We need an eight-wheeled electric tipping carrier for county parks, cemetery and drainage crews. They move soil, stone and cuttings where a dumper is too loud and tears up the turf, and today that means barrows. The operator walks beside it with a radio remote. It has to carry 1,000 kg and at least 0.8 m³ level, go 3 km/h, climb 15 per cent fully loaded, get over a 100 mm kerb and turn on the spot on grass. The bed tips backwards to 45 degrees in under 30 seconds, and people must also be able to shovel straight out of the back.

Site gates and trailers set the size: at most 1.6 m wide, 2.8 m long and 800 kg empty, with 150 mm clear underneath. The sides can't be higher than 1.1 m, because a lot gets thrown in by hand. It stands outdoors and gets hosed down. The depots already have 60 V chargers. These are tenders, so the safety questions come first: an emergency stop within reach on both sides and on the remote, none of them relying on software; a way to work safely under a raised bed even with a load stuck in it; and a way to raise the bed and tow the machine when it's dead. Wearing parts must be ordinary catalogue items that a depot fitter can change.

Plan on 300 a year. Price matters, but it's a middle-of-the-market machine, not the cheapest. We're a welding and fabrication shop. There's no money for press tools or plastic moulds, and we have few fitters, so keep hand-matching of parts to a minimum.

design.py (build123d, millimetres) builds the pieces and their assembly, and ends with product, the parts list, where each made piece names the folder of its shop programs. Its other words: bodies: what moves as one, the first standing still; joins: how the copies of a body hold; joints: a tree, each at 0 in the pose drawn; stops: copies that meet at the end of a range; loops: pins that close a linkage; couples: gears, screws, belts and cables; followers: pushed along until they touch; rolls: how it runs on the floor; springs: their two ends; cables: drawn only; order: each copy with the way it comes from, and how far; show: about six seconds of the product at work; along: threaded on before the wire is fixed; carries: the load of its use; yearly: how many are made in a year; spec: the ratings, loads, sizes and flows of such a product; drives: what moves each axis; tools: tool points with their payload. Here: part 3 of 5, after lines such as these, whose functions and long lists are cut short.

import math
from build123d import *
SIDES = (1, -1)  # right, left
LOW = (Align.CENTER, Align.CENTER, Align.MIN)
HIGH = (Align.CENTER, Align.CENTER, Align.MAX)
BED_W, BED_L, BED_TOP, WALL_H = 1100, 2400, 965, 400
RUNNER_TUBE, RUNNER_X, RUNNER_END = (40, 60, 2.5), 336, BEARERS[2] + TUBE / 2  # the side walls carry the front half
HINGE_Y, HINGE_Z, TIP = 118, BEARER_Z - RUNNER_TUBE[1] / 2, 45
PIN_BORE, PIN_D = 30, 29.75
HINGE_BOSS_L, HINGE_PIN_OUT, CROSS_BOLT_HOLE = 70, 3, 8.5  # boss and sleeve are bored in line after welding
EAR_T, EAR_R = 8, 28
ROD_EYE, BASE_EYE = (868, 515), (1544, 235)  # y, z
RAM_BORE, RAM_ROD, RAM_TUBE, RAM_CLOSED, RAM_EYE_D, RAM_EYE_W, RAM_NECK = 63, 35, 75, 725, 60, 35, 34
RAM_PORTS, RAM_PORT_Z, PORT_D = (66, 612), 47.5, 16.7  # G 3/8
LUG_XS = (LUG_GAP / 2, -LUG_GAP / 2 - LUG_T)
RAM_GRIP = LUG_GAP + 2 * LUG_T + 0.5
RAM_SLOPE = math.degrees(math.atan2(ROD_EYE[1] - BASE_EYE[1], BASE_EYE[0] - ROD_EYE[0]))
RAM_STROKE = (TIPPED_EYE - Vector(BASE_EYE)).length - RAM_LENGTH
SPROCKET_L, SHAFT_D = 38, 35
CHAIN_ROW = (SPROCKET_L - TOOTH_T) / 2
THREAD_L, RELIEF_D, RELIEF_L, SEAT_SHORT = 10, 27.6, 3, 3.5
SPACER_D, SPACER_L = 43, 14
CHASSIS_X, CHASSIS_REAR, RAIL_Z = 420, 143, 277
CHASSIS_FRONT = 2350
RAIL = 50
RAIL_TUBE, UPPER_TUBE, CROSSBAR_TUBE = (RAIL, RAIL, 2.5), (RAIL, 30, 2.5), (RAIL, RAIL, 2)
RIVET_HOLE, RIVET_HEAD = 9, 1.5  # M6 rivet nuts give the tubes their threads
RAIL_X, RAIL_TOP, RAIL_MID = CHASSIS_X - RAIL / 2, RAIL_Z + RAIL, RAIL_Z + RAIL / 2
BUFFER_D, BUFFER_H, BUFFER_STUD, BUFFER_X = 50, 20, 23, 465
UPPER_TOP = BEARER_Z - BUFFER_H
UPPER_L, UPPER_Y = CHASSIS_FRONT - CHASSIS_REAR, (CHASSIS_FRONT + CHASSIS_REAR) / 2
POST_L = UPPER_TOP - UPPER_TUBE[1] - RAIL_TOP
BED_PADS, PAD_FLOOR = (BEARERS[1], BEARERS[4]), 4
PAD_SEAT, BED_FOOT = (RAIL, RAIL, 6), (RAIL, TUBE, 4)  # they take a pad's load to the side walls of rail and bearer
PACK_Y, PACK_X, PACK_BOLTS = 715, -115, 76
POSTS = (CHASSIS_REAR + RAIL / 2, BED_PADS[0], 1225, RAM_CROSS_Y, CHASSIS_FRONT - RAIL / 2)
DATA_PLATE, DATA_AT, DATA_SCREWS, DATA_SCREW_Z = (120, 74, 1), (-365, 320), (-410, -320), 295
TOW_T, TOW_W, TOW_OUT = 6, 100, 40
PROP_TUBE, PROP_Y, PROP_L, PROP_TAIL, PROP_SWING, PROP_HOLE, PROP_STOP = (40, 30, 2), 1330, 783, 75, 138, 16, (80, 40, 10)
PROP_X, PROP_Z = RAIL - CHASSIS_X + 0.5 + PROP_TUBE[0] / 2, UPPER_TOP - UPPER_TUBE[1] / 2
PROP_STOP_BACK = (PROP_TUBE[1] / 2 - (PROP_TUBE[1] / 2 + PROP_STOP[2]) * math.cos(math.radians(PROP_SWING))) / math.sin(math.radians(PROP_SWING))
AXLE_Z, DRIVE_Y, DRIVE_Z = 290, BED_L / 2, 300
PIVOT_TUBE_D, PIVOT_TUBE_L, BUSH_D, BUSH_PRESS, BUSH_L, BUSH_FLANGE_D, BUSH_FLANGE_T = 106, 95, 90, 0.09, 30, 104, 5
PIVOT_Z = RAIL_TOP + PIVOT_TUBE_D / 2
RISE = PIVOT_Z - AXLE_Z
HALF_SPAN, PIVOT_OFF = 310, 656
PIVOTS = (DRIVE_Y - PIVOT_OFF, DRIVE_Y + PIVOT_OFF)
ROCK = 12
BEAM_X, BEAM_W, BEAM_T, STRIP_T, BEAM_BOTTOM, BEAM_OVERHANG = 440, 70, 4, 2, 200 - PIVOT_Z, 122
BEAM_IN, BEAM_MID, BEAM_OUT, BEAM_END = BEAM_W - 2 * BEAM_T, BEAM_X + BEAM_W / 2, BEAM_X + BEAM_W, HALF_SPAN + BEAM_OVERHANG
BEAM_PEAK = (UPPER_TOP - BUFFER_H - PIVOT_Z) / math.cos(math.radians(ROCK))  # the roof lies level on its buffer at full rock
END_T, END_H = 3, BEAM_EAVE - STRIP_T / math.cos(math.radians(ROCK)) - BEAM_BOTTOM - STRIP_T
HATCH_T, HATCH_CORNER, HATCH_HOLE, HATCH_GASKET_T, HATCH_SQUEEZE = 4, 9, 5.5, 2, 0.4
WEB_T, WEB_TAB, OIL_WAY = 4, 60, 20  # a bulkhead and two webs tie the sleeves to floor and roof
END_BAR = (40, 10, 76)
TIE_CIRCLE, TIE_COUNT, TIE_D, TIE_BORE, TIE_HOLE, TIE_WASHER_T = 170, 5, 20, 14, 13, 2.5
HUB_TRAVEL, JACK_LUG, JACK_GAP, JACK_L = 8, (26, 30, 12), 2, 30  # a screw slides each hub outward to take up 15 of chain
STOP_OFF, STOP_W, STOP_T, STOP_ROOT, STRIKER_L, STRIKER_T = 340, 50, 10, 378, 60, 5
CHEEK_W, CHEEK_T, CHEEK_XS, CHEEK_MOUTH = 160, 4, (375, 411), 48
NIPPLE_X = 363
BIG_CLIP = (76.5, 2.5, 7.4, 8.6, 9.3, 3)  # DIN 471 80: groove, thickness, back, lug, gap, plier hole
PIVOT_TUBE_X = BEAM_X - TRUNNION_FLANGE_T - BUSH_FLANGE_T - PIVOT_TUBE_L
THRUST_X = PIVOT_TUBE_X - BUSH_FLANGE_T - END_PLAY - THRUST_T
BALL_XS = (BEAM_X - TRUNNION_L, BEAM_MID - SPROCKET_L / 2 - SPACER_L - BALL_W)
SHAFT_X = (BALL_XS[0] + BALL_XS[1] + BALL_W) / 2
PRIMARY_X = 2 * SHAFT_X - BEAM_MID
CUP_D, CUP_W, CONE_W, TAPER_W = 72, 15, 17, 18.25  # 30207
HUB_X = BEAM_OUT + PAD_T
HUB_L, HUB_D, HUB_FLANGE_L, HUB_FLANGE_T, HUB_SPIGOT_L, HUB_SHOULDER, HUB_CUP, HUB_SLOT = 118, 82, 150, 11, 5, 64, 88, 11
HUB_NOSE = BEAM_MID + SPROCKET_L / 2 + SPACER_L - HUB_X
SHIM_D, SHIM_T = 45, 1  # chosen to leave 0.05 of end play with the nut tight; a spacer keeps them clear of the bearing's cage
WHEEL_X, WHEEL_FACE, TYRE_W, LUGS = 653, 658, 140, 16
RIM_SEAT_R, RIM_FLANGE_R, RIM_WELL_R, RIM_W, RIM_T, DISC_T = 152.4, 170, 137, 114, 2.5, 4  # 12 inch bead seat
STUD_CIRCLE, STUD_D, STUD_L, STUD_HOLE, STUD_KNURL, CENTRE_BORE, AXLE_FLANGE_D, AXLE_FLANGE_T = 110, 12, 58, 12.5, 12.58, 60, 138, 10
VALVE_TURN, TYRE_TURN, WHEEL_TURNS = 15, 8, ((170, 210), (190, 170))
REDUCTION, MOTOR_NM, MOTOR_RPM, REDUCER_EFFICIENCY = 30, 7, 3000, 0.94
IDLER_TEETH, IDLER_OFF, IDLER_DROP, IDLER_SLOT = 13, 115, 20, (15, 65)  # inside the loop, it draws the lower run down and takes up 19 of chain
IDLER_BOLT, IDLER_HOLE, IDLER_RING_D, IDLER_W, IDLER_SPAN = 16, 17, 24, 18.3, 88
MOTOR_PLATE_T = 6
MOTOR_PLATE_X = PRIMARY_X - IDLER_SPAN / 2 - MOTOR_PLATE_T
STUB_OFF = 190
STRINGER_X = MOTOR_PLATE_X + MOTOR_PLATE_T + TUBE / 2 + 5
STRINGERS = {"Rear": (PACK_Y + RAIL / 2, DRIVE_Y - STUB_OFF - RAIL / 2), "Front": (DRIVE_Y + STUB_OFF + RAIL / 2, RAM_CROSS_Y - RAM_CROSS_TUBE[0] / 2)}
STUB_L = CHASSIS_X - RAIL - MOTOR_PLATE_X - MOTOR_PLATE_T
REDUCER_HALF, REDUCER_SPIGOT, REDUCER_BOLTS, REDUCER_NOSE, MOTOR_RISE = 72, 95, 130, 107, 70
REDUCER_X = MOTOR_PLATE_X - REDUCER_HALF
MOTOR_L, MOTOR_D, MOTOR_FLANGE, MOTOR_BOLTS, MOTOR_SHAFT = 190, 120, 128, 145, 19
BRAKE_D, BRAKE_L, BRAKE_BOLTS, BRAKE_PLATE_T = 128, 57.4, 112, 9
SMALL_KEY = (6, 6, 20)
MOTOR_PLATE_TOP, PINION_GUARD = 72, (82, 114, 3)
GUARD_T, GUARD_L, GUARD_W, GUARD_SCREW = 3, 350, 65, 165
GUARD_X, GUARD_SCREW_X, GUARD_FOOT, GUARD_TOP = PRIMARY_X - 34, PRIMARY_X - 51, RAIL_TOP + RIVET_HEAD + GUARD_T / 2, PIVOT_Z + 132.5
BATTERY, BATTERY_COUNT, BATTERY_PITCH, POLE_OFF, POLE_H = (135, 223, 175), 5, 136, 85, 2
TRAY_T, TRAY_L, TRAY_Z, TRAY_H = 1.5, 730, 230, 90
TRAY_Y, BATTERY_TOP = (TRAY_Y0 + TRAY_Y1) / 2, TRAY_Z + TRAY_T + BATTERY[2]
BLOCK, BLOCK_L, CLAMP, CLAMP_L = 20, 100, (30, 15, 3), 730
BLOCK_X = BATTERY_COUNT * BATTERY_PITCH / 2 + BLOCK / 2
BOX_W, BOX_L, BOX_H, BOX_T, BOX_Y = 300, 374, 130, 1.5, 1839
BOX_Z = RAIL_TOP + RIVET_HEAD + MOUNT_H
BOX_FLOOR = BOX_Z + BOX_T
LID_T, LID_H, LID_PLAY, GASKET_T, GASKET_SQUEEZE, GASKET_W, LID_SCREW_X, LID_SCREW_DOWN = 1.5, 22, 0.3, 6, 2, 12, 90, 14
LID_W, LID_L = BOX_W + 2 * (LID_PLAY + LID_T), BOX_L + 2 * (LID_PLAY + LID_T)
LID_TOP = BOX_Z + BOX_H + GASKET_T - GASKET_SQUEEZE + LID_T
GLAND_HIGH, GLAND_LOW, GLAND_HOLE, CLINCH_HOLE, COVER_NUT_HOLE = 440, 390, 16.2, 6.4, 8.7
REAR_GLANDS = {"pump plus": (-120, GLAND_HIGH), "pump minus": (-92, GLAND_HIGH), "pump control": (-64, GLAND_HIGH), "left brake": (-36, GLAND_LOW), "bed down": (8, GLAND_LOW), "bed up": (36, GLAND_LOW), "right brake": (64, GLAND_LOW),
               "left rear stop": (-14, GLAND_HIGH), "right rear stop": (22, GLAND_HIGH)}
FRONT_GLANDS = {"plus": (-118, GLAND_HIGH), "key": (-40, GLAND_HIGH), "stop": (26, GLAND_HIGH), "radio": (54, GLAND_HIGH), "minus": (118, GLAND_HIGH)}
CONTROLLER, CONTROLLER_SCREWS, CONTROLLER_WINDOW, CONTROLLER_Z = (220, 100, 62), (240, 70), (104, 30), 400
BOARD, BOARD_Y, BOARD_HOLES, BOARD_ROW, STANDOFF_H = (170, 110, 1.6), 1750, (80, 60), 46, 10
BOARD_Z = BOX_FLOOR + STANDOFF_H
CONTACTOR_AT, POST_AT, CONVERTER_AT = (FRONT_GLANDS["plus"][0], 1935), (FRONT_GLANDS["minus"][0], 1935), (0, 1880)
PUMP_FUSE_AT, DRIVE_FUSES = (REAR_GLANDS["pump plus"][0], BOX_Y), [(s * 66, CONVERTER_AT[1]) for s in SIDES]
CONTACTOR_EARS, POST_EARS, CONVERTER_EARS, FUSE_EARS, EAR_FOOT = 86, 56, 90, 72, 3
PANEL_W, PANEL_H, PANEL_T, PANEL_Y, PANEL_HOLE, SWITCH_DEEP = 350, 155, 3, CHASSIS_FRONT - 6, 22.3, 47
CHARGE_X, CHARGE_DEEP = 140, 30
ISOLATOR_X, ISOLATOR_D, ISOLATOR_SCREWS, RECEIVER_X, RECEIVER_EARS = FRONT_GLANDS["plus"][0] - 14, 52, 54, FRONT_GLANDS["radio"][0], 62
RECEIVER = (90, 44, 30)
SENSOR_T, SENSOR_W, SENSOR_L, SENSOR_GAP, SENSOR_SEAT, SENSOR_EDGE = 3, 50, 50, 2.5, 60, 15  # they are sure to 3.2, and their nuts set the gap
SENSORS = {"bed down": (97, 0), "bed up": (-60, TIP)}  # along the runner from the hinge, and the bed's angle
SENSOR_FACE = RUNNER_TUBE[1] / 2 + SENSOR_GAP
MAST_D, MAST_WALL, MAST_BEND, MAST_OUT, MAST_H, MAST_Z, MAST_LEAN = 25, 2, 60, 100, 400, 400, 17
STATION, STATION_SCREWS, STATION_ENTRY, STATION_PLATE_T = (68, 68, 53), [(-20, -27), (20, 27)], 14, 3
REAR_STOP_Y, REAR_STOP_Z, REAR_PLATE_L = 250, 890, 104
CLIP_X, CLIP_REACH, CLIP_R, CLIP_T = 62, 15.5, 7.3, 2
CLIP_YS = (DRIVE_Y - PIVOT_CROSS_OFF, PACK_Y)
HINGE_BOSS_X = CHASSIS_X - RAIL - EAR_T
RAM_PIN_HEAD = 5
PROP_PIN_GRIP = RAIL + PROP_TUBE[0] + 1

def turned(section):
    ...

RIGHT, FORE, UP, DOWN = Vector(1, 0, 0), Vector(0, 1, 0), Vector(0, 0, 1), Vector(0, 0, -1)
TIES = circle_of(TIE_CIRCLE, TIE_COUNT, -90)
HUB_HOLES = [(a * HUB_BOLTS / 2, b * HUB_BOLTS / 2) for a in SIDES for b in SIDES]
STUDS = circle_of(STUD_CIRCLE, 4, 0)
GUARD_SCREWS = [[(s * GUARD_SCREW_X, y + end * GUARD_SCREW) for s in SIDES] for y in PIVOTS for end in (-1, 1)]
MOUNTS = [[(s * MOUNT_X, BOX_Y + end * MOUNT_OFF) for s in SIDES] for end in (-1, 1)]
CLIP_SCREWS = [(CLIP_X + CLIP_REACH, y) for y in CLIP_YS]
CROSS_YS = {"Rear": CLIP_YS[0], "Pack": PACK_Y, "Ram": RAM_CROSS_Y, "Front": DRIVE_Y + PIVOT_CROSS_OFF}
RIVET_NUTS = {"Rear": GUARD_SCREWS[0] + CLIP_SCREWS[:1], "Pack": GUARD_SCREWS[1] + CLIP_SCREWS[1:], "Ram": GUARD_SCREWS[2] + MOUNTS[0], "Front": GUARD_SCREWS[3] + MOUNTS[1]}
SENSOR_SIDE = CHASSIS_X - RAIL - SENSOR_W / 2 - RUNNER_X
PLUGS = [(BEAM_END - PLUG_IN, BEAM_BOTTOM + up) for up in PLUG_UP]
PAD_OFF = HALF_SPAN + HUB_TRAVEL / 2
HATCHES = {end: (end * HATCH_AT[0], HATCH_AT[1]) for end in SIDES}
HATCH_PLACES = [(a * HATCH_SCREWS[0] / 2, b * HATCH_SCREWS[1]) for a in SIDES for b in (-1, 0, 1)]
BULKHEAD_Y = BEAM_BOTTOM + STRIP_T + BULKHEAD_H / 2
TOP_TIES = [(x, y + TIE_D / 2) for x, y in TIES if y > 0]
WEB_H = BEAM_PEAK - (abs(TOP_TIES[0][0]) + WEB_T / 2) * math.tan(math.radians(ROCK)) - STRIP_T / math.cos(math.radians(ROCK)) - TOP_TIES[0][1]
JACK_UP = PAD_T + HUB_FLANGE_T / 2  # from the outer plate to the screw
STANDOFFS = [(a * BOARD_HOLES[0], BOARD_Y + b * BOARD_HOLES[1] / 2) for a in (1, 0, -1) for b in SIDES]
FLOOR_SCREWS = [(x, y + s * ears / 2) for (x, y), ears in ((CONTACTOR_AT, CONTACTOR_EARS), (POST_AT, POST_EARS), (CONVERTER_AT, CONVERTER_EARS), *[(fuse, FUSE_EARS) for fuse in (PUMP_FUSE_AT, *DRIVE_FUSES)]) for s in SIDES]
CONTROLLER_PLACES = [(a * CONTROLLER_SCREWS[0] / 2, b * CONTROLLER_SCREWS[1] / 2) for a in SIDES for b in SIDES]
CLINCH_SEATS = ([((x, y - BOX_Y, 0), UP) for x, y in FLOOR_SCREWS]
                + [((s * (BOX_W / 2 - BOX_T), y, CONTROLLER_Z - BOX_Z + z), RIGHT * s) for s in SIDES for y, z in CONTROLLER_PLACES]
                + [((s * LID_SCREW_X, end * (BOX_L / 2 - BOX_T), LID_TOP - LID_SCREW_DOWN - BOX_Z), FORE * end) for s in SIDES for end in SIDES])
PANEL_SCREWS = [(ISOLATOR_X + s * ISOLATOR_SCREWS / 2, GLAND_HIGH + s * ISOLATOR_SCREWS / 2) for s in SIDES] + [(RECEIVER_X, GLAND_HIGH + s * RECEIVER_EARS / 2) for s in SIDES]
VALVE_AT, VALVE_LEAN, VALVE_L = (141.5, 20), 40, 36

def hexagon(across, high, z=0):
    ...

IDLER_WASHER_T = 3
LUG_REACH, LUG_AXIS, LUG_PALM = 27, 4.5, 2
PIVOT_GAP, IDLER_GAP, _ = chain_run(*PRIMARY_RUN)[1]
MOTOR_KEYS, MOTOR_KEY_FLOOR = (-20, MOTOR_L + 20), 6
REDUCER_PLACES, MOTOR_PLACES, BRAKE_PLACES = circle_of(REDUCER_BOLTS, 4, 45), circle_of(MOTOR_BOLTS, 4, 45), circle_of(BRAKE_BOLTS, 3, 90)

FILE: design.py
def make_motor_rotor():
    r, tail = MOTOR_SHAFT / 2, MOTOR_L + 33
    body = turned([(0, -40), (r, -40), (r, -4), (10, -4), (10, 20.1), (15, 20.1), (15, 35), (32, 35), (32, MOTOR_L - 35), (15, MOTOR_L - 35), (15, MOTOR_L - 20.1), (10, MOTOR_L - 20.1), (10, MOTOR_L), (r, MOTOR_L), (r, tail), (0, tail)])
    with BuildPart() as rotor:
        add(body)
        with BuildSketch(Plane.YZ.offset(MOTOR_KEY_FLOOR)):
            with Locations(*[(0, z) for z in MOTOR_KEYS]):
                SlotOverall(SMALL_KEY[2], SMALL_KEY[0], rotation=90)
        extrude(amount=SMALL_KEY[1], mode=Mode.SUBTRACT)
    return rotor.part


def make_brake_plate():
    """The steel face that the disc is pressed against."""
    with BuildPart() as flange:
        Cylinder(BRAKE_D / 2, BRAKE_PLATE_T, align=LOW)
        Hole(22)
        with Locations(*BRAKE_PLACES):
            Hole(3.2)
    return flange.part


def make_brake_body():
    """Coil and armature plate on three sleeves."""
    r, face = BRAKE_D / 2, BRAKE_PLATE_T + 9.2
    coil = turned([(17.5, face), (r - 0.5, face), (r - 0.5, face + 7), (r - 3, face + 7), (r - 3, face + 7.5), (r, face + 7.5), (r, BRAKE_L - 1), (r - 1, BRAKE_L), (17.5, BRAKE_L)])
    with BuildPart() as body:
        add(coil)
        with Locations(*[(x, y, BRAKE_PLATE_T) for x, y in BRAKE_PLACES]):
            Cylinder(5, 10, align=LOW)
            Hole(3.2)
    return body.part


def make_brake_seal():
    """A rubber band that is stretched round the working gap."""
    r = BRAKE_D / 2 - 0.3
    return turned([(r, 4), (r + 2, 4), (r + 2, 31), (r, 31)])


def make_brake_lever():
    """The hand release, for towing: a yoke on two pins, with a handle that points down."""
    r, z = BRAKE_D / 2, BRAKE_L - 11
    with BuildPart() as lever:
        with BuildSketch(Plane.XY.offset(z)):
            Circle(r + 5)
            Circle(r + 2, mode=Mode.SUBTRACT)
            with Locations((0, 7)):
                Rectangle(2 * BRAKE_D, BRAKE_D, align=(Align.CENTER, Align.MIN), mode=Mode.SUBTRACT)
        extrude(amount=7, both=True)
        with Locations(*[Plane((s * r, 0, z), z_dir=(s, 0, 0)) for s in SIDES]):
            Cylinder(4, 3, align=LOW)
        with Locations(Plane((0, -r - 3, z), z_dir=(0, -1, 0))):
            Cylinder(4, 55, align=LOW)
    return lever.part


def make_brake_disc():
    face = BRAKE_PLATE_T + 0.1
    body = turned([(MOTOR_SHAFT / 2, face), (50, face), (50, face + 9), (17, face + 9), (17, face + 20), (MOTOR_SHAFT / 2, face + 20)])
    with BuildPart() as disc:
        add(body)
        Box(12.3, SMALL_KEY[0], BRAKE_L, align=(Align.MIN, Align.CENTER, Align.MIN), mode=Mode.SUBTRACT)
    return disc.part


# ================================================================ bought: hydraulics


def ram_eye(x, way):
    with BuildPart() as eye:
        with BuildSketch(Plane.XZ):
            with Locations((x, 0)):
                Circle(RAM_EYE_D / 2)
                with Locations((way * (RAM_NECK + 2) / 2, 0)):
                    Rectangle(RAM_NECK + 2, 0.8 * RAM_EYE_D)
                Circle(PIN_BORE / 2 + 0.1, mode=Mode.SUBTRACT)
        extrude(amount=RAM_EYE_W / 2, both=True)
    return eye.part


def make_ram_barrel():
    """The base pin lies along y, the rod points to +x and the ports to +z."""
    front, eye = RAM_CLOSED - RAM_NECK - 12, ram_eye(0, 1)
    with BuildPart() as barrel:
        with BuildSketch(Plane.YZ.offset(RAM_NECK)):
            Circle(RAM_TUBE / 2)
        extrude(amount=front - RAM_NECK)
        chamfer(barrel.edges().filter_by(GeomType.CIRCLE), 2)
        with Locations(*[(x, 0, RAM_PORT_Z) for x in RAM_PORTS]):
            Cylinder(PORT_D / 2 + 4, 20, align=HIGH)
            Cylinder(PORT_D / 2, 12, align=HIGH, mode=Mode.SUBTRACT)
            Cylinder(3, 25, align=HIGH, mode=Mode.SUBTRACT)
        with BuildSketch(Plane.YZ.offset(RAM_PORTS[0] - 4)):
            Circle(RAM_BORE / 2)
        extrude(amount=RAM_PORTS[1] - RAM_PORTS[0] + 8, mode=Mode.SUBTRACT)
        with BuildSketch(Plane.YZ.offset(front)):
            Circle(RAM_ROD / 2 + 0.05)
        extrude(amount=-80, mode=Mode.SUBTRACT)
        add(eye)
    return barrel.part


def make_ram_rod():
    eye = ram_eye(RAM_CLOSED, -1)
    with BuildPart() as rod:
        for d, length in ((RAM_BORE - 0.1, 50), (RAM_ROD, RAM_CLOSED - RAM_NECK - RAM_PORTS[0] + 4)):
            with BuildSketch(Plane.YZ.offset(RAM_PORTS[0] - 4)):
                Circle(d / 2)
            extrude(amount=length)
        add(eye)
    return rod.part


ELBOW_H, ELBOW_OUT = 20, 34


def elbow():
    """A G 3/8 stud along -z, and a hose tail with its ferrule along +x."""
    body = hexagon(24, 32)
    with BuildPart() as fitting:
        add(body)
        Cylinder(PORT_D / 2, 11, align=HIGH)
        with BuildSketch(Plane.YZ):
            with Locations((0, ELBOW_H)):
                Circle(10)
        extrude(amount=ELBOW_OUT)
        with Locations((0, 0, ELBOW_H + 3)):
            Cylinder(3, 40, align=HIGH, mode=Mode.SUBTRACT)
        with BuildSketch(Plane.YZ):
            with Locations((0, ELBOW_H)):
                Circle(2.8)
        extrude(amount=ELBOW_OUT, mode=Mode.SUBTRACT)
    return fitting.part


def make_burst_valve():
    return elbow()


def make_hose_elbow():
    return elbow()


def make_breather():
    body = hexagon(22, 7)
    with BuildPart() as filter_plug:
        add(body)
        Cylinder(PORT_D / 2, 9, align=HIGH)
        Cylinder(9, 12, align=LOW)
    return filter_plug.part


PACK_AXIS, PACK_PORT_Z, PACK_HALF, PACK_END = 66, 45, 50, 260


def make_power_pack():
    """Valve block on z = 0, with the tank toward -y and the motor and its contactor toward +y."""
    with BuildPart() as pack:
        Box(2 * PACK_HALF, 70, 120, align=LOW)
        for d, start, length in ((124, -35, -350), (114, 35, 180)):
            with BuildSketch(Plane.XZ.offset(-start)):
                with Locations((0, PACK_AXIS)):
                    Circle(d / 2)
            extrude(amount=-length)
        fillet(pack.edges().filter_by(GeomType.CIRCLE).sort_by(Axis.Y)[0], 18)
        with Locations((15, PACK_END, 72)):
            Box(90, 50, 52, align=(Align.CENTER, Align.MAX, Align.MIN))
        with Locations((0, -300, PACK_AXIS + 55)):
            Cylinder(16, 22, align=LOW)  # filler and breather
        with Locations(Plane((-PACK_HALF, 0, 70), z_dir=(-1, 0, 0))):
            Cylinder(19, 55, align=LOW)  # coil of the lowering valve
        with Locations(Plane((-PACK_HALF, 0, 30), z_dir=(-1, 0, 0))):
            Cylinder(15, 50, align=LOW)  # hand pump
        with Locations(Plane((-PACK_HALF - 36, 0, 30), z_dir=(0, -1, 0))):
            Cylinder(11, 75, align=LOW)  # the socket for its lever, which is put in from the cart's rear
        with Locations(Plane((PACK_HALF, 0, 85), z_dir=(1, 0, 0))):
            Cylinder(11, 24, align=LOW)  # relief valve
        with Locations(Plane((PACK_HALF, 0, PACK_PORT_Z), z_dir=(1, 0, 0))):
            Cylinder(PORT_D / 2, 13, align=HIGH, mode=Mode.SUBTRACT)
        with GridLocations(PACK_BOLTS, 0, 2, 1):
            Cylinder(5, 34, align=LOW, mode=Mode.SUBTRACT)
    return pack.part


# ================================================================ bought: electrics


def make_battery():
    with BuildPart() as battery:
        Box(*BATTERY, align=HIGH)
        fillet(battery.edges().filter_by(Axis.Z), 5)
        with GridLocations(0, 2 * POLE_OFF, 1, 2):
            Cylinder(8, POLE_H, align=LOW)
            with Locations((0, 0, POLE_H)):
                Cylinder(3, 13, align=HIGH, mode=Mode.SUBTRACT)
    return battery.part


FUSE_WAYS = (40, -28)  # main, charger


def make_fuse():
    with BuildPart() as fuse:
        with Locations((sum(FUSE_WAYS) / 2, 0)):
            Box(FUSE_WAYS[0] - FUSE_WAYS[1] + 22, 20, LUG_PALM, align=LOW)
        with Locations(*[(x, 0) for x in FUSE_WAYS]):
            Box(22, 22, 20, align=LOW)
            Cylinder(4, 34, align=LOW)
        Hole(3.2)
    return fuse.part


def eared(size, ears):
    """A case on a foot with two screw holes along y."""
    with BuildPart() as case:
        with BuildSketch():
            RectangleRounded(*size[:2], 3)
        extrude(amount=size[2])
        with BuildSketch():
            SlotCenterToCenter(ears, 14, rotation=90)
            with GridLocations(0, ears, 1, 2):
                Circle(2.75, mode=Mode.SUBTRACT)
        extrude(amount=EAR_FOOT)
    return case.part


STUD_TOP, CONTACTOR_POLES = GLAND_HIGH + 6 - BOX_FLOOR, 40


def make_contactor():
    case = eared((50, 68, 72), CONTACTOR_EARS)
    with BuildPart() as contactor:
        add(case)
        with GridLocations(0, CONTACTOR_POLES, 1, 2):
            Cylinder(4, STUD_TOP, align=LOW)
    return contactor.part


def make_minus_post():
    case = eared((36, 36, 72), POST_EARS)
    with BuildPart() as post:
        add(case)
        Cylinder(4, STUD_TOP, align=LOW)
    return post.part


FUSE_HOLDER, FUSE_POLES, CONVERTER = (26, 56, 24), 34, (74, 72, 32)


def make_pump_fuse():
    return eared(FUSE_HOLDER, FUSE_EARS)


def make_drive_fuse():
    return eared(FUSE_HOLDER, FUSE_EARS)


def make_converter():
    case = eared(CONVERTER, CONVERTER_EARS)
    with BuildPart() as converter:
        add(case)
        with Locations((0, 0, CONVERTER[2])):
            with GridLocations(8, 0, 8, 1):
                Box(4, 40, 12, mode=Mode.SUBTRACT)
    return converter.part


CONTROLLER_POLES, CONTROLLER_BACK = (34, 0, -34), 10  # plus, minus, signals


def make_controller():
    """Its base covers the window in the box's wall, and its terminals reach through."""
    # It is bedded on a bead of sealant, which is left out
    length, width, high = CONTROLLER
    with BuildPart() as controller:
        Box(*CONTROLLER, align=LOW)
        with Locations((0, 0, high)):
            with GridLocations(0, 10, 1, 9):
                Box(length, 6, 36, mode=Mode.SUBTRACT)
        with BuildSketch():
            RectangleRounded(CONTROLLER_SCREWS[0] + 16, width, 5)
            with Locations(*CONTROLLER_PLACES):
                Circle(2.75, mode=Mode.SUBTRACT)
        extrude(amount=EAR_FOOT)
        with Locations(*[(x, 0) for x in CONTROLLER_POLES]):
            Cylinder(7, CONTROLLER_BACK, align=HIGH)
    return controller.part


def make_receiver():
    case = eared(RECEIVER, RECEIVER_EARS)
    with BuildPart() as receiver:
        add(case)
        Cylinder(5, 55, align=HIGH)  # stub aerial
    return receiver.part


def make_isolator_body():
    with BuildPart() as body:
        with BuildSketch():
            RectangleRounded(68, 68, 7)
            with GridLocations(ISOLATOR_SCREWS, ISOLATOR_SCREWS, 2, 2):
                Circle(2.75, mode=Mode.SUBTRACT)
        extrude(amount=EAR_FOOT)
        Cylinder(24, 12, align=LOW)
        Cylinder(ISOLATOR_D / 2, SWITCH_DEEP, align=HIGH)  # with the cover over its studs
        Cylinder(5.1, 12, align=LOW, mode=Mode.SUBTRACT)
        Cylinder(12.1, 4, align=HIGH, mode=Mode.SUBTRACT)
    return body.part


def make_isolator_knob():
    with BuildPart() as knob:
        with Locations((0, 0, 12)):
            Cylinder(22, 6, align=LOW)
            Box(12, 42, 24, align=LOW)
        fillet(knob.edges().group_by(Axis.Z)[-1], 3)
        Cylinder(5, 12, align=LOW)
        Cylinder(12, 3.9, align=HIGH)  # its cam, inside the switch
    return knob.part


def make_stop_body():
    """A sealed case with its contacts inside, a collar on top and a cable entry on -x."""
    w, l, h = STATION
    with BuildPart() as case:
        with BuildSketch():
            RectangleRounded(w, l, 6)
        extrude(amount=h)
        fillet(case.edges().group_by(Axis.Z)[-1], 3)
        Cylinder(14.75, h + 11, align=LOW)
        with Locations(*STATION_SCREWS):
            Cylinder(2.5, 8, align=LOW, mode=Mode.SUBTRACT)
        with Locations(Plane((-w / 2, 0, STATION_ENTRY), z_dir=(1, 0, 0))):
            Cylinder(8, 12, align=LOW, mode=Mode.SUBTRACT)
    return case.part


def make_stop_head():
    with BuildPart() as head:
        with Locations((0, 0, 20)):
            Cylinder(20, 19, align=LOW)
        fillet(head.edges().sort_by(Axis.Z)[-1], 9)
        with Locations((0, 0, 11)):
            Cylinder(9, 10, align=LOW)
    return head.part

def make_key_switch_head():
    with BuildPart() as head:
        Cylinder(15, 9, align=LOW)
        Cylinder(11, 13, align=HIGH)
        Box(2.5, 8, 22, align=LOW)
        with Locations((0, 0, 20)):
            Box(2.5, 22, 22, align=LOW)
    return head.part


def make_charge_socket():
    return turned([(0, -CHARGE_DEEP), (9, -CHARGE_DEEP), (9, -13), (11, -13), (11, 0), (15, 0), (15, 7), (13, 9), (0, 9)])


def make_switch_ring():
    return turned([(11, 0), (14.5, 0), (14.5, 6), (11, 6)])


def make_key_contacts():
    """Potted, with a moulded-in lead."""
    return turned([(0, -SWITCH_DEEP), (6, -SWITCH_DEEP), (13, 8 - SWITCH_DEEP), (13, -13), (0, -13)])


def make_sensor():
    with BuildPart() as sensor:
        Cylinder(6, SENSOR_L, align=HIGH)
    return sensor.part


# ================================================================ where each copy goes, what joins it, and in which order

PLACES, BODIES, JOINS, ORDER = {}, {"chassis": []}, [], []
JOINTS, COUPLES, STOPS, SPRINGS, DRIVES, WHEELS = [], [], [], [], [], []
HAND, END = {1: "right", -1: "left"}, {-1: "rear", 1: "front"}
FLIP, TURN_ABOUT, GAP_UP = Rot(180, 0, 0), Rot(0, 180, 0), Rot(0, 0, 90)


def xyz(v):
    return [round(c, 3) + 0.0 for c in Vector(v)]


def at(origin, x_dir=RIGHT, z_dir=UP):
    return Plane(origin, x_dir=x_dir, z_dir=z_dir).location


def pointing(origin, z_dir):
    return Plane(origin, z_dir=z_dir).location


def sideways(side, y, z):
    """A frame on the centre plane: its z points out to that side, and its y up."""
    return at((0, y, z), FORE * side, RIGHT * side)


def member(centre, along, outward):
    """For a tube whose long side lies outward."""
    return at(centre, along, along.cross(outward))


def axis_of(place, local=UP):
    return (place * Pos(local)).position - place.position


def facing(way):
    """Turns a frame about, if what stands in it is to point to its -x."""
    return Rot() if way > 0 else TURN_ABOUT


class Stage:
    """The steps that build one group, and the body that its pieces belong to."""

    def __init__(self, body, steps=None):
        self.body, self.steps = body, [] if steps is None else steps

    def on(self, body):
        return Stage(body, self.steps)

    def place(self, piece, *places):
        known = PLACES.setdefault(piece, [])
        names = [f"{piece}-{len(known) + k + 1}" for k in range(len(places))]
        known.extend(places)
        BODIES.setdefault(self.body, []).extend(names)
        return names

    def put(self, names, way=None, travel=0, **words):
        self.steps.append({"put": names, **({"from": xyz(way), "travel": travel} if way else {}), **words})
        return names

    def fit(self, piece, places, way=None, travel=0, **words):
        return self.put(self.place(piece, *places), way, travel, **words)

    def push(self, piece, places, travel, local=UP):
        """Brings each copy in along an axis of its own, as a screw or a nut comes."""
        names, ways = self.place(piece, *places), {}
        for name, place in zip(names, places):
            ways.setdefault(tuple(xyz(axis_of(place, local))), []).append(name)
        for way, together in ways.items():
            self.put(together, way, travel)
        return names

    def add(self, name, group, way=None, travel=0, **words):
        self.steps.append({"group": name, "steps": group.steps})
        self.put([f"@{name}"], way, travel, **words)


def join(how, these, those):
    JOINS.extend([a, b, how] for a in these for b in those)


def join_pairs(how, these, those):
    JOINS.extend([a, b, how] for a, b in zip(these, those))


def hinge(name, on, moves, place, axis, **words):
    JOINTS.append({"name": name, "type": "hinge", "on": on, "moves": moves, "at": xyz(place), "axis": xyz(axis), **words})


CART = Stage("chassis", ORDER)
PACK_SLEEVES = [at((PACK_X + s * PACK_BOLTS / 2, PACK_Y, RAIL_TOP - BEAM_IN)) for s in SIDES]  # they keep the bolts from crushing the tube
SENSOR_BRACKET = at((RUNNER_X + SENSOR_SIDE, HINGE_Y, HINGE_Z), FORE)
SENSOR_FACES = {name: SENSOR_BRACKET * Rot(0, -tip, 0) * Pos(along, SENSOR_SIDE, -SENSOR_FACE) for name, (along, tip) in SENSORS.items()}
MASTS = {side: Pos(side * RAIL_X, CHASSIS_FRONT, MAST_Z) * Rot(0, side * MAST_LEAN, 0) for side in SIDES}
STATIONS = {side: mast * at((0, MAST_OUT, MAST_H + STATION_PLATE_T), RIGHT * side) for side, mast in MASTS.items()}
REAR_STATIONS = {side: at((side * (BED_W / 2 + STATION_PLATE_T), REAR_STOP_Y, REAR_STOP_Z), UP, RIGHT * side) for side in SIDES}


def weld_chassis():
    """MAG fillets, in a jig. Returns the pivot tubes and the cross members."""
    rear = CART.fit("Rear crossbar", [at((0, POSTS[0], RAIL_MID))])
    rails = CART.fit("Lower rail", [at((s * RAIL_X, UPPER_Y, RAIL_MID), FORE) for s in SIDES], UP, 60)
    front = CART.fit("Front crossbar", [at((0, POSTS[-1], RAIL_MID))], FORE, 60)
    members = {name: CART.fit(f"{name} cross member", [at((0, y, RAIL_MID))], UP, 60) for name, y in CROSS_YS.items()}
    join("weld", rails, rear + front + sum(members.values(), []))
    join("weld", members["Pack"], CART.push("Tie sleeve", PACK_SLEEVES, BEAM_IN + 5))
    join("weld", members["Ram"], CART.fit("Base lug", [at((x, *BASE_EYE), FORE, RIGHT) for x in LUG_XS], DOWN, 100))
    tray = CART.fit("Battery tray", [at((0, TRAY_Y, TRAY_Z), FORE)], DOWN, 100)
    join("weld", tray, members["Front"] + front + CART.fit("Tray block", [at((s * BLOCK_X, TRAY_Y, TRAY_Z + TRAY_T + BLOCK / 2), FORE) for s in SIDES], UP, 100))
    join("weld", front, CART.fit("Switch panel", [at((0, PANEL_Y, RAIL_TOP), RIGHT, -FORE)], UP, 20))
    join("weld", front, CART.push("Tow eye", [at((0, CHASSIS_FRONT + TOW_OUT, RAIL_Z - TOW_T), -FORE)], 60, DOWN))
    tubes, uppers = {}, []
    for side, rail in zip(SIDES, rails):
        out = RIGHT * side
        stubs = CART.fit("Motor stub", [at((side * (CHASSIS_X - RAIL - STUB_L / 2), DRIVE_Y + end * STUB_OFF, RAIL_MID)) for end in END], UP, 60)
        for stub, (name, span), cross in zip(stubs, STRINGERS.items(), ("Pack", "Ram")):
            join("weld", [stub] + members[cross], CART.push(f"{name} stringer", [at((side * STRINGER_X, sum(span) / 2, RAIL_MID), FORE)], 60))
        frame = sideways(side, DRIVE_Y, DRIVE_Z) * Pos(0, 0, MOTOR_PLATE_X)
        motor_plate = CART.fit("Motor plate", [frame], UP, 200)
        join("weld", stubs, [rail] + motor_plate)
        hangers = [frame * Pos(0, 0, 1.5 * MOTOR_PLATE_T + IDLER_SPAN) * facing(end * side) * Pos(IDLER_OFF, 0, -MOTOR_PLATE_T / 2) for end in END]
        join_pairs("weld", stubs, CART.fit("Idler hanger", hangers, DOWN, 60))
        join("weld", motor_plate, CART.push("Pinion guard", [at((side * (MOTOR_PLATE_X + 2 + PINION_GUARD[0] / 2), DRIVE_Y, DRIVE_Z + MOTOR_PLATE_TOP))], 20))
        posts = CART.fit("Chassis post", [at((side * RAIL_X, y, RAIL_TOP + POST_L / 2), UP, FORE) for y in POSTS], UP, 20)
        join_pairs("weld", posts, rear + [rail] * (len(POSTS) - 2) + front)
        standing = list(posts)
        for end, y in zip(END, PIVOTS):
            pivot = sideways(side, y, PIVOT_Z)
            cheeks = CART.fit("Pivot cheek", [pivot * Pos(0, 0, x) for x in CHEEK_XS], UP, 20)
            tubes[side, end] = CART.fit("Pivot tube", [pivot * Pos(0, 0, PIVOT_TUBE_X)], out, 110)
            join("weld", cheeks, [rail] + tubes[side, end])
            standing += cheeks
        upper = CART.fit("Upper rail", [at((side * RAIL_X, UPPER_Y, UPPER_TOP - UPPER_TUBE[1] / 2), FORE)], UP, 40)
        join("weld", upper, standing + CART.fit("Stop bracket", [at((side * BUFFER_X, y + k * STOP_OFF, UPPER_TOP), out) for y in PIVOTS for k in END], UP, 20))
        join("weld", upper, CART.push("Pad seat", [at((side * RAIL_X, y, UPPER_TOP)) for y in BED_PADS], 20))
        ears = [at((side * (RAIL_X + k * (RAIL + EAR_T) / 2) - EAR_T / 2, HINGE_Y, HINGE_Z), FORE, RIGHT) for k in SIDES]
        ears = CART.fit("Hinge ear", ears, -FORE, 100)
        join("weld", ears, posts[:1] + CART.push("Hinge boss", [sideways(side, HINGE_Y, HINGE_Z) * Pos(0, 0, HINGE_BOSS_X)], HINGE_BOSS_L + 5))
        if side > 0:
            join("weld", posts[:1], CART.fit("Sensor bracket", [SENSOR_BRACKET], -out, 30))
        mast = CART.fit("Stop mast", [MASTS[side]], FORE, 20)
        join("weld", mast, posts[-1:] + CART.push("Station plate", [STATIONS[side] * Pos(0, 0, -STATION_PLATE_T)], 20))
        uppers += upper
    join("weld", uppers[1:], CART.push("Prop stop", [at((PROP_X + PROP_TUBE[0] / 2 - PROP_STOP[0] / 2, PROP_Y - PROP_STOP_BACK - PROP_STOP[1] / 2, UPPER_TOP))], 20))
    return tubes, members


def dress_chassis(tubes, members):
    """After painting: rivet nuts, bushes, nipples, buffers, pads and the data plate. Returns the buffers over each pivot."""
    buffers = {}
    for name, places in RIVET_NUTS.items():
        join("crimp", members[name], CART.push("Long rivet nut" if name == "Ram" else "Rivet nut", [at((x, y, RAIL_TOP)) for x, y in places], 20))
    for (side, end), pivot_tube in tubes.items():
        y = DRIVE_Y + end * PIVOT_OFF
        inner = sideways(side, y, PIVOT_Z) * Pos(0, 0, PIVOT_TUBE_X)
        join("press", pivot_tube, CART.push("Pivot bush", [inner, inner * Pos(0, 0, PIVOT_TUBE_L) * FLIP], BUSH_L + 10, DOWN))
        CART.push("Grease nipple", [at((side * NIPPLE_X, y, PIVOT_Z + PIVOT_TUBE_D / 2))], 10)
        brackets = [at((side * BUFFER_X, y + k * STOP_OFF, UPPER_TOP)) for k in END]
        buffers[side, end] = CART.push("Buffer", [bracket * FLIP for bracket in brackets], BUFFER_STUD + 5)
        CART.push("Buffer nut", [bracket * Pos(0, 0, STOP_T) for bracket in brackets], 15)
    seats = [at((side * RAIL_X, y, UPPER_TOP + PAD_SEAT[2])) for side in SIDES for y in BED_PADS]
    CART.push("Bed pad", seats, 20)
    CART.push("Pad screw", [seat * Pos(0, 0, PAD_FLOOR) for seat in seats], 30)
    CART.push("Data plate", [at((DATA_AT[0], CHASSIS_REAR, DATA_AT[1]), RIGHT, -FORE)], 20)
    CART.push("Tapping screw", [pointing((x, CHASSIS_REAR - DATA_PLATE[2], DATA_SCREW_Z), -FORE) for x in DATA_SCREWS], 12)
    return buffers


def fit_prop():
    """One stop holds its tail when it lies, and its back when it stands."""
    strut = Stage("prop")
    prop = strut.fit("Service prop", [at((PROP_X, PROP_Y + (PROP_L - PROP_TAIL) / 2, PROP_Z), FORE)])
    join("weld", prop, strut.push("Prop saddle", [at((-RUNNER_X, PROP_Y + PROP_L, PROP_Z), RIGHT, FORE)], 20))
    CART.add("prop", strut, path=[[0, 40, 0], [0, 0, 60]])
    head = at((-CHASSIS_X, PROP_Y, PROP_Z), FORE, RIGHT)
    CART.push("Prop pin", [head], PROP_PIN_GRIP + 10, DOWN)
    CART.push("Prop clip", [head * Pos(0, 0, PROP_PIN_GRIP)], 25, -RIGHT)
    hinge("prop", "chassis", "prop", (PROP_X, PROP_Y, PROP_Z), RIGHT, range=[0, PROP_SWING], holds_by="hand", after={"cylinder": round(RAM_STROKE, 1)})
    STOPS.extend({"joint": "prop", "at": angle, "between": [prop[0], "Prop stop-1"]} for angle in (0, PROP_SWING))


def fit_sprocket(stage, piece, seat, place):
    """On a shaft's splined end: spacer, sprocket and lock nut. seat is the sprocket's middle, with its z toward the nut."""
    stage.push("Spacer", [seat * Pos(0, 0, -SPROCKET_L / 2 - SPACER_L)], SPACER_L + SPROCKET_L + THREAD_L + 2)
    wheel = stage.fit(piece, [place], axis_of(seat), SPROCKET_L + THREAD_L + 2)
    stage.push("Lock nut", [seat * Pos(0, 0, SPROCKET_L / 2)], THREAD_L + 2)
    return wheel[0]


def fit_bearing(stage, turning, rings, place, way, travel, shaft, housing=()):
    """The inner ring is pressed on its shaft; the outer one slides, unless a housing is named to press it into."""
    outer, inner = stage.place(rings[0], place), turning.place(rings[1], place)
    stage.put(outer + inner, way, travel)
    join("press", outer, housing)
    join("press", inner, shaft)


TAPER_RINGS, BALL_RINGS = ("Bearing cup", "Bearing cone"), ("Bearing outer ring", "Bearing inner ring")


def build_hub(beam, wheel, hub, turn, end):
    """A hub cartridge, built on the bench. Returns its steps and its sprocket."""
    bench, out, spun = Stage(beam), axis_of(hub), hub * Rot(0, 0, turn)
    turning, studded = bench.on(wheel), Stage(wheel)
    axle = studded.fit("Axle", [spun * Pos(0, 0, WHEEL_FACE)])
    join("press", axle, studded.push("Wheel stud", [spun * Pos(x, y, WHEEL_FACE - AXLE_FLANGE_T) for x, y in STUDS], STUD_L + 5, DOWN))
    housing = bench.fit("Hub housing", [hub * Pos(0, 0, HUB_X)])
    fit_bearing(bench, turning, TAPER_RINGS, hub * Pos(0, 0, HUB_X + HUB_CUP), out, 40, axle, housing)
    join("press", housing, bench.fit("Hub seal", [hub * Pos(0, 0, HUB_X + HUB_L) * FLIP], out, 15))
    bench.add(f"{wheel} axle", studded, out, 210)
    stack = HUB_X + HUB_NOSE + CONE_W
    turning.fit("Cone sleeve", [spun * Pos(0, 0, stack + SPACER_L + SHIM_T)], -out, 170)
    turning.fit("Shim", [spun * Pos(0, 0, stack + SPACER_L)], -out, 110)
    turning.fit("Spacer", [spun * Pos(0, 0, stack)], -out, 110)
    fit_bearing(bench, turning, TAPER_RINGS, hub * Pos(0, 0, HUB_X + HUB_NOSE + TAPER_W) * FLIP, -out, 90, axle, housing)
    middle = spun * Pos(0, 0, BEAM_MID)
    return bench, fit_sprocket(turning, "Wheel sprocket", middle * FLIP, middle if end > 0 else middle * FLIP)


def build_pivot(beam, shaft_body, pivot):
    """A pivot cartridge, built on the bench. Returns its steps and its double sprocket."""
    bench, out = Stage(beam), axis_of(pivot)
    turning = bench.on(shaft_body)
    bench.fit("Trunnion", [pivot * Pos(0, 0, BEAM_X)])
    shaft = turning.place("Pivot shaft", pivot * GAP_UP * Pos(0, 0, SHAFT_X))
    fit_bearing(bench, turning, BALL_RINGS, pivot * Pos(0, 0, BALL_XS[0]), -out, 20, shaft)
    bench.put(shaft, out, 210)
    fit_bearing(bench, turning, BALL_RINGS, pivot * Pos(0, 0, BALL_XS[1]), out, 90, shaft)
    middle = pivot * GAP_UP * Pos(0, 0, BEAM_MID)
    return bench, fit_sprocket(turning, "Double sprocket", middle, middle)


def weld_beam(case, pivot):
    """The chain case, welded oil-tight and painted. Returns its roof and the frames of its two jack screws."""
    out, middle = axis_of(pivot), pivot * Pos(0, 0, BEAM_MID)
    inner = case.fit("Inner plate", [pivot * Pos(0, 0, BEAM_X)])
    sleeves = case.fit("Tie sleeve", [pivot * Pos(x, y, BEAM_X + BEAM_T) for x, y in TIES], out, 20)
    floor = case.fit("Beam floor", [middle * at((0, BEAM_BOTTOM, 0), RIGHT, FORE)], out, 20)
    roof = case.fit("Beam roof", [middle * at((0, 0, 0), RIGHT, FORE)], out, 20)
    under = BEAM_PEAK * math.cos(math.radians(ROCK)) - STRIP_T
    strikers = case.fit("Striker", [middle * Rot(0, 0, -k * ROCK) * at((k * STOP_OFF, under, 0), RIGHT, -FORE) for k in SIDES], out, 20)
    bulkhead = case.fit("Bulkhead", [pivot * at((WEB_T / 2, BULKHEAD_Y, BEAM_X + BEAM_T), UP, -RIGHT)], out, 20)
    webs = case.fit("Roof web", [middle * at((x + WEB_T / 2, y + WEB_H / 2, 0), UP, -RIGHT) for x, y in TOP_TIES], out, 20)
    walls = case.fit("End wall", [middle * at((k * (BEAM_END - END_T), BEAM_BOTTOM + STRIP_T + END_H / 2, 0), FORE, RIGHT * k) for k in SIDES], out, 20)
    outer = case.fit("Outer plate", [pivot * Pos(0, 0, BEAM_OUT - BEAM_T)], out, 20)
    pads = case.fit("Hub pad", [pivot * Pos(k * PAD_OFF, -RISE, BEAM_OUT) for k in SIDES], out, 20)
    lugs = {k: pivot * at((k * (HALF_SPAN - HUB_FLANGE_L / 2 - JACK_GAP), -RISE, BEAM_OUT + JACK_LUG[0] / 2), UP, RIGHT * -k) for k in SIDES}
    join("weld", inner, sleeves + floor + roof + strikers + bulkhead + webs + walls)
    join("weld", outer, floor + roof + bulkhead + walls + pads + case.fit("Jack lug", lugs.values(), out, 20))
    join("weld", bulkhead, floor + sleeves[:1])
    join("weld", roof, webs + walls)
    join("weld", floor, walls)
    join_pairs("weld", webs, [sleeve for sleeve, (_, y) in zip(sleeves, TIES) if y > 0])
    join_pairs("weld", walls, case.push("End bar", [middle * at((k * (BEAM_END + END_BAR[1] / 2), -RISE, 0), UP, RIGHT * k) for k in SIDES], 20))
    return roof, {k: lug * Pos(JACK_UP - JACK_LUG[0] / 2, 0, 0) for k, lug in lugs.items()}


def fit_beam(side, end, turns, buffers):
    """One rocking chain case with its two hubs. Returns the large sprocket, and each wheel's body and frame."""
    name = f"{HAND[side]} {END[end]}"
    beam, shaft = f"{name} beam", f"{name} shaft"
    pivot = sideways(side, DRIVE_Y + end * PIVOT_OFF, PIVOT_Z)
    case, out, middle = Stage(beam), RIGHT * side, pivot * Pos(0, 0, BEAM_MID)
    hubs = {k: pivot * Pos(k * HALF_SPAN, -RISE) for k in (-side, side)}  # rear, front
    roof, jacks = weld_beam(case, pivot)
    cartridge, double = build_pivot(beam, shaft, pivot)
    case.add(f"{name} pivot", cartridge, -out, 80)
    case.push("Tie washer", [pivot * Pos(x, y, BEAM_OUT) for x, y in TIES], 10)
    case.push("Tie bolt", [pivot * Pos(x, y, BEAM_OUT + TIE_WASHER_T) for x, y in TIES], 90)
    hinge(beam, "chassis", beam, middle.position, RIGHT, range=[-ROCK, ROCK], holds_by="load")  # nothing holds it but the ground under its two wheels
    hinge(shaft, beam, shaft, middle.position, -RIGHT)
    STOPS.extend({"joint": beam, "at": k * ROCK, "between": [roof[0], buffer]} for k, buffer in zip(END, buffers))
    wheels = []
    for number, ((k, hub), turn) in enumerate(zip(hubs.items(), turns), start=2 + end):
        wheel = f"{HAND[side]} wheel {number}"
        cartridge, driven = build_hub(beam, wheel, hub, turn, k)
        case.add(f"{wheel} hub", cartridge, out, 90)
        case.push("Flange bolt", [pivot * Pos(k * PAD_OFF + x, y - RISE, HUB_X + HUB_FLANGE_T) for x, y in HUB_HOLES], 30)
        loop = case.fit("Beam chain", [middle * facing(k) * Pos(0, 0, CHAIN_ROW)], in_place="threaded")  # both hands reach it through the hatches
        case.push("Jack screw", [jacks[k] * Pos(0, 0, JACK_L - JACK_GAP)], JACK_L)
        case.push("Jack nut", [jacks[k] * Pos(0, 0, JACK_LUG[2])], JACK_L - JACK_LUG[2] + 2)
        hatch = pivot * Pos(*HATCHES[k], BEAM_OUT)
        cover = hatch * Pos(0, 0, HATCH_GASKET_T - HATCH_SQUEEZE)
        case.push("Hatch gasket", [hatch], 20)
        case.push("Hatch cover", [cover], 20)
        case.push("Hatch bolt", [cover * Pos(x, y, HATCH_T) for x, y in HATCH_PLACES], 15)
        hinge(wheel, beam, wheel, (hub * Pos(0, 0, WHEEL_X)).position, -RIGHT)
        COUPLES.append({"follows": wheel, "drive": shaft, "between": [driven, double], "belt": loop[0]})
        wheels.append((wheel, hub * Rot(0, 0, turn)))
    case.push("Oil plug", [pivot * Pos(x, y, BEAM_X) * FLIP for x, y in PLUGS], 10)
    CART.add(beam, case, out, 200)
    CART.on(beam).fit("Thrust washer", [pivot * Pos(0, 0, THRUST_X)], -out, 80)
    join("snap", CART.on(beam).fit("Trunnion circlip", [pivot * Pos(0, 0, THRUST_X - BIG_CLIP[1])], -out, 80), [f"Trunnion-{len(PLACES['Trunnion'])}"])
    row = pivot * Pos(0, 0, PRIMARY_X)
    large = fit_sprocket(CART.on(shaft), "Large sprocket", row * GAP_UP * FLIP, row * facing(end * side) * GAP_UP)
    return (shaft, large), wheels


def fit_idler(name, frame, row):
    """An idler between its sleeves, clamped in the slots of the motor plate and a hanger. Returns its sprocket."""
    centre = row * Pos(IDLER_OFF, -IDLER_DROP)
    idler = Stage("chassis")
    wheel = idler.on(name).place("Idler sprocket", centre * Rot(0, 0, IDLER_GAP))
    idler.put(idler.place("Idler ring", centre) + wheel)
    idler.push("Short idler sleeve", [centre * Pos(0, 0, IDLER_W / 2)], 10)
    idler.push("Long idler sleeve", [centre * FLIP * Pos(0, 0, IDLER_W / 2)], 10)
    CART.add(name, idler, DOWN, 110)
    faces = [frame * FLIP, frame * Pos(0, 0, IDLER_SPAN + 2 * MOTOR_PLATE_T)]
    CART.push("Idler washer", faces, 10)
    CART.push("Idler bolt", [faces[0] * Pos(0, 0, IDLER_WASHER_T)], 135)
    CART.push("Idler nut", [faces[1] * Pos(0, 0, IDLER_WASHER_T)], 26)
    hinge(name, "chassis", name, centre.position, -RIGHT)
    return wheel[0]


def fit_drive(side, driven):
    """Brake, motor and reducer are built on the bench; two chains take the drive on to the pivots."""
    drive, rotor_body, out = f"{HAND[side]} drive", f"{HAND[side]} rotor", RIGHT * side
    frame, reducer = sideways(side, DRIVE_Y, DRIVE_Z), at((side * REDUCER_X, DRIVE_Y, DRIVE_Z), FORE, RIGHT)
    motor = reducer * at((REDUCER_NOSE, MOTOR_RISE, 0), DOWN, RIGHT)
    tail = motor * Pos(0, 0, MOTOR_L)
    row = frame * Pos(0, 0, PRIMARY_X)
    rows = {end: row * facing(end * side) * Pos(0, 0, CHAIN_ROW) for end in END}
    idlers = {end: fit_idler(f"{HAND[side]} {END[end]} idler", frame * Pos(end * side * IDLER_OFF, -IDLER_DROP, MOTOR_PLATE_X), rows[end]) for end in END}
    unit, keyed = Stage("chassis"), Stage("chassis")
    stator, rotor = keyed.place("Motor stator", motor), keyed.on(rotor_body).place("Motor rotor", motor)
    keyed.put(stator + rotor)
    keyed.on(rotor_body).push("Motor key", [motor * Pos(MOTOR_KEY_FLOOR, 0, z) for z in MOTOR_KEYS], 10, RIGHT)
    output, fast = unit.on(drive).place("Reducer output", frame * GAP_UP * Pos(0, 0, REDUCER_X)), unit.on(rotor_body).place("Reducer input", motor)
    unit.put(unit.place("Reducer case", reducer) + output + fast)
    unit.add(f"{HAND[side]} motor", keyed, FORE, 50)
    unit.push("Motor bolt", [motor * Pos(x, y, 10) for x, y in MOTOR_PLACES], 30)
    fixed = [unit.place(f"Brake {part}", tail)[0] for part in ("body", "plate", "seal", "lever")]
    unit.put(fixed + unit.on(rotor_body).place("Brake disc", tail), FORE, 40)
    unit.push("Brake screw", [tail * Pos(x, y, BRAKE_L) for x, y in BRAKE_PLACES], 75)
    CART.add(f"{HAND[side]} drive unit", unit, -out, 90)
    CART.push("Flange bolt", [frame * Pos(x, y, MOTOR_PLATE_X + MOTOR_PLATE_T) for x, y in REDUCER_PLACES], 30)
    pinion = fit_sprocket(CART.on(drive), "Pinion", row * GAP_UP, row * GAP_UP)
    for end, (shaft, large) in zip(END, driven):
        loop = CART.fit("Primary chain", [rows[end]], in_place="threaded")
        for follower, wheel in ((shaft, large), (f"{HAND[side]} {END[end]} idler", idlers[end])):
            COUPLES.append({"follows": follower, "drive": drive, "between": [wheel, pinion], "belt": loop[0]})
    # The guards cover the sprockets from above; below, the chains are open to the ground, 420 inside the wheels' faces
    CART.fit("Chain guard", [at((0, y, 0), out) for y in PIVOTS], UP, 200)
    CART.push("Frame bolt", [at((x, y, GUARD_FOOT + GUARD_T / 2)) for x, y in sum(GUARD_SCREWS, []) if x * side > 0], 25)
    hinge(drive, "chassis", drive, row.position, -RIGHT)
    hinge(rotor_body, "chassis", rotor_body, motor.position, FORE)
    COUPLES.append({"follows": rotor_body, "drive": drive, "ratio": REDUCTION, "between": fast + output, "unit": True})
    rated = round(MOTOR_NM * REDUCTION * REDUCER_EFFICIENCY)
    DRIVES.append({"joint": drive, "by": stator + rotor, "rated": rated, "peak": 3 * rated, "speed": MOTOR_RPM * 6 / REDUCTION, "brake": True})


def fit_wheel(body, spun):
    """Both sides take the same tyre the same way round, so that its bars lead with their noses."""
    wheel, centre = Stage(body), spun * Pos(0, 0, WHEEL_X)
    tyre = wheel.place("Tyre", at(centre.position, FORE, RIGHT) * Rot(0, 0, TYRE_TURN))
    valve = wheel.place("Valve", centre * Rot(0, 0, VALVE_TURN) * Pos(VALVE_AT[0], 0, VALVE_AT[1]) * Rot(0, -VALVE_LEAN, 0))
    CART.put(wheel.place("Rim", centre) + tyre + valve, axis_of(spun), 160)
    CART.on(body).push("Wheel nut", [spun * Pos(x, y, WHEEL_FACE + DISC_T) for x, y in STUDS], STUD_L)
    WHEELS.append([body, tyre[0]])


POLE_Z = BATTERY_TOP + POLE_H
BATTERY_XS = [(k - (BATTERY_COUNT - 1) / 2) * BATTERY_PITCH for k in range(BATTERY_COUNT)]
LINKS = [(x, TRAY_Y + POLE_OFF * (1 if k % 2 else -1)) for k, x in enumerate(BATTERY_XS[:-1])]  # each from there to the next battery
PLUS_POLE, MINUS_POLE = at((BATTERY_XS[0], TRAY_Y + POLE_OFF, POLE_Z), RIGHT.rotate(Axis.Z, 58)), at((BATTERY_XS[-1], TRAY_Y - POLE_OFF, POLE_Z), -RIGHT)
PACK = at((PACK_X, PACK_Y, RAIL_TOP))
PACK_ELBOW = PACK * at((PACK_HALF, 0, PACK_PORT_Z), FORE, RIGHT)


def fit_electrics():
    for x in BATTERY_XS:
        CART.fit("Battery", [at((x, TRAY_Y, BATTERY_TOP))], UP, 260)
    CART.fit("Battery clamp", [at((0, TRAY_Y, BATTERY_TOP))], UP, 110)
    CART.push("Clamp bolt", [at((s * BLOCK_X, TRAY_Y, BATTERY_TOP + CLAMP[2])) for s in SIDES], 175)
    lugs = [at((x + k * BATTERY_PITCH, y, POLE_Z), RIGHT * (1 - 2 * k)) for x, y in LINKS for k in (0, 1)] + [MINUS_POLE]
    CART.push("Battery lug", lugs, 20)
    CART.push("Fuse", [PLUS_POLE], 20)
    heads = [place * Pos(0, 0, LUG_PALM) for place in lugs + [PLUS_POLE]]
    join_pairs("press", CART.push("Small bolt", heads, 15), CART.push("Pole cap", heads, 15))

    box = Stage("chassis")
    shell = box.fit("Control box", [at((0, BOX_Y, BOX_Z))])
    join("press", shell, box.push("Clinch nut", [pointing(Vector(0, BOX_Y, BOX_Z) + mouth, -way) for mouth, way in CLINCH_SEATS], 5))
    for end, glands in ((-1, REAR_GLANDS), (1, FRONT_GLANDS)):
        walls = [at((x, BOX_Y + end * BOX_L / 2, z), RIGHT, FORE * end) for x, z in glands.values()]
        box.push("Gland", walls, 12)
        box.push("Gland nut", [wall * Pos(0, 0, -BOX_T) * FLIP for wall in walls], 10)
    walls = [at((s * BOX_W / 2, BOX_Y, CONTROLLER_Z), FORE, RIGHT * s) for s in SIDES]
    box.push("Controller", walls, 20)
    box.push("Pan screw", [wall * Pos(x, y, EAR_FOOT) for wall in walls for x, y in CONTROLLER_PLACES], 12)
    for piece, place in (("Contactor", CONTACTOR_AT), ("Minus post", POST_AT), ("Converter", CONVERTER_AT), ("Pump fuse", PUMP_FUSE_AT), *[("Drive fuse", place) for place in DRIVE_FUSES]):
        box.push(piece, [at((*place, BOX_FLOOR))], BOX_H)
    box.push("Pan screw", [at((x, y, BOX_FLOOR + EAR_FOOT)) for x, y in FLOOR_SCREWS], 12)
    box.push("Standoff", [at((x, y, BOX_FLOOR)) for x, y in STANDOFFS], BOX_H)
    box.push("Small screw", [pointing((x, y, BOX_Z), DOWN) for x, y in STANDOFFS], 10)
    box.push("Mixing board", [at((0, BOARD_Y, BOARD_Z))], BOX_H)
    box.push("Small screw", [at((x, y, BOARD_Z + BOARD[2])) for x, y in STANDOFFS], 10)
    CART.push("Box mount", [at((x, y, RAIL_TOP + RIVET_HEAD)) for x, y in sum(MOUNTS, [])], 22)
    CART.add("control box", box, UP, 180)
    CART.push("Mount nut", [at((x, y, BOX_FLOOR)) for x, y in sum(MOUNTS, [])], 20)
    lid, top = Stage("chassis"), at((0, BOX_Y, LID_TOP), RIGHT, DOWN)
    join("glue", lid.fit("Box lid", [top]), lid.push("Lid gasket", [top * Pos(0, 0, LID_T)], LID_H))
    CART.add("box lid", lid, UP, 70)
    CART.push("Pan screw", [pointing((s * LID_SCREW_X, BOX_Y + end * LID_L / 2, LID_TOP - LID_SCREW_DOWN), FORE * end) for s in SIDES for end in END], 12)

    CART.push("Cable clip", [at((CLIP_X, y, RAIL_TOP + RIVET_HEAD)) for y in CLIP_YS], 20)
    CART.push("Frame bolt", [at((x, y, RAIL_TOP + RIVET_HEAD + CLIP_T)) for x, y in CLIP_SCREWS], 25)
    CART.push("Sensor", SENSOR_FACES.values(), 35)
    seats = [face * Pos(0, 0, SENSOR_FACE - SENSOR_SEAT) for face in SENSOR_FACES.values()]
    CART.push("Sensor nut", [seat * Pos(0, 0, SENSOR_T / 2) for seat in seats], 30)
    for seat in seats:
        CART.fit("Sensor nut", [seat * FLIP * Pos(0, 0, SENSOR_T / 2)], path=[xyz(axis_of(seat) * -26), [-80, 0, 0], [0, 0, 200]])

def fit_panel():
    def face(x):
        return at((x, PANEL_Y, GLAND_HIGH), RIGHT, FORE)

    behind = Pos(0, 0, -PANEL_T) * FLIP
    faces = [(PANEL_Y - PANEL_T, -FORE)] * 2 + [(PANEL_Y, FORE)] * 2
    join("press", ["Switch panel-1"], CART.push("Clinch nut", [pointing((x, y, z), way) for (x, z), (y, way) in zip(PANEL_SCREWS, faces)], 5))
    CART.put(CART.place("Isolator body", face(ISOLATOR_X)) + CART.place("Isolator knob", face(ISOLATOR_X)), FORE, 60)
    CART.push("Receiver", [face(RECEIVER_X) * behind], 60)
    heads = [(PANEL_Y + EAR_FOOT, FORE)] * 2 + [(PANEL_Y - PANEL_T - EAR_FOOT, -FORE)] * 2
    CART.push("Pan screw", [pointing((x, y, z), way) for (x, z), (y, way) in zip(PANEL_SCREWS, heads)], 12)
    key = face(FRONT_GLANDS["key"][0])
    CART.push("Key switch head", [key], 20)
    CART.push("Charge socket", [face(CHARGE_X)], CHARGE_DEEP + 5)
    CART.push("Switch ring", [key * behind, face(CHARGE_X) * behind], CHARGE_DEEP)
    CART.push("Key contacts", [key], 20, DOWN)
    for station in STATIONS.values():
        fit_station(CART, station, "Pan screw")


def fit_station(stage, station, screw, path=None):
    """A stop button on its plate, screwed from behind."""
    stage.put(stage.place("Stop body", station) + stage.place("Stop head", station * Pos(0, 0, STATION[2])), axis_of(station), 20)
    heads = [station * Pos(x, y, -STATION_PLATE_T) * FLIP for x, y in STATION_SCREWS]
    if path:
        stage.fit(screw, heads, path=path)
    else:
        stage.push(screw, heads, 12)
    stage.push("Gland", [station * pointing((-STATION[0] / 2, 0, STATION_ENTRY), -RIGHT)], 12)


RAM = at((0, *BASE_EYE), Vector(0, ROD_EYE[0] - BASE_EYE[0], ROD_EYE[1] - BASE_EYE[1]), Vector(0, 0, 1).rotate(Axis.X, -RAM_SLOPE))
RAM_ELBOW = RAM * Pos(RAM_PORTS[0], 0, RAM_PORT_Z) * Rot(0, 0, -35)


def fit_ram_pin(stage, eye, ahead):
    """Pin and clip come up from below, so far ahead of the eye."""
    head = pointing((LUG_XS[1], *eye), RIGHT)
    pin = Stage(stage.body)
    pin.fit("Ram pin", [head])
    pin.push("Grease nipple", [head * Pos(0, 0, -RAM_PIN_HEAD) * FLIP], 10)
    stage.add(f"{stage.body} pin", pin, path=[[-RAM_GRIP - 15, 0, 0], [0, ahead, 0], [0, 0, -330]])
    stage.fit("Pin circlip", [head * Pos(0, 0, RAM_GRIP)], path=[[40, 0, 0], [0, ahead, 0], [0, 0, -330]])
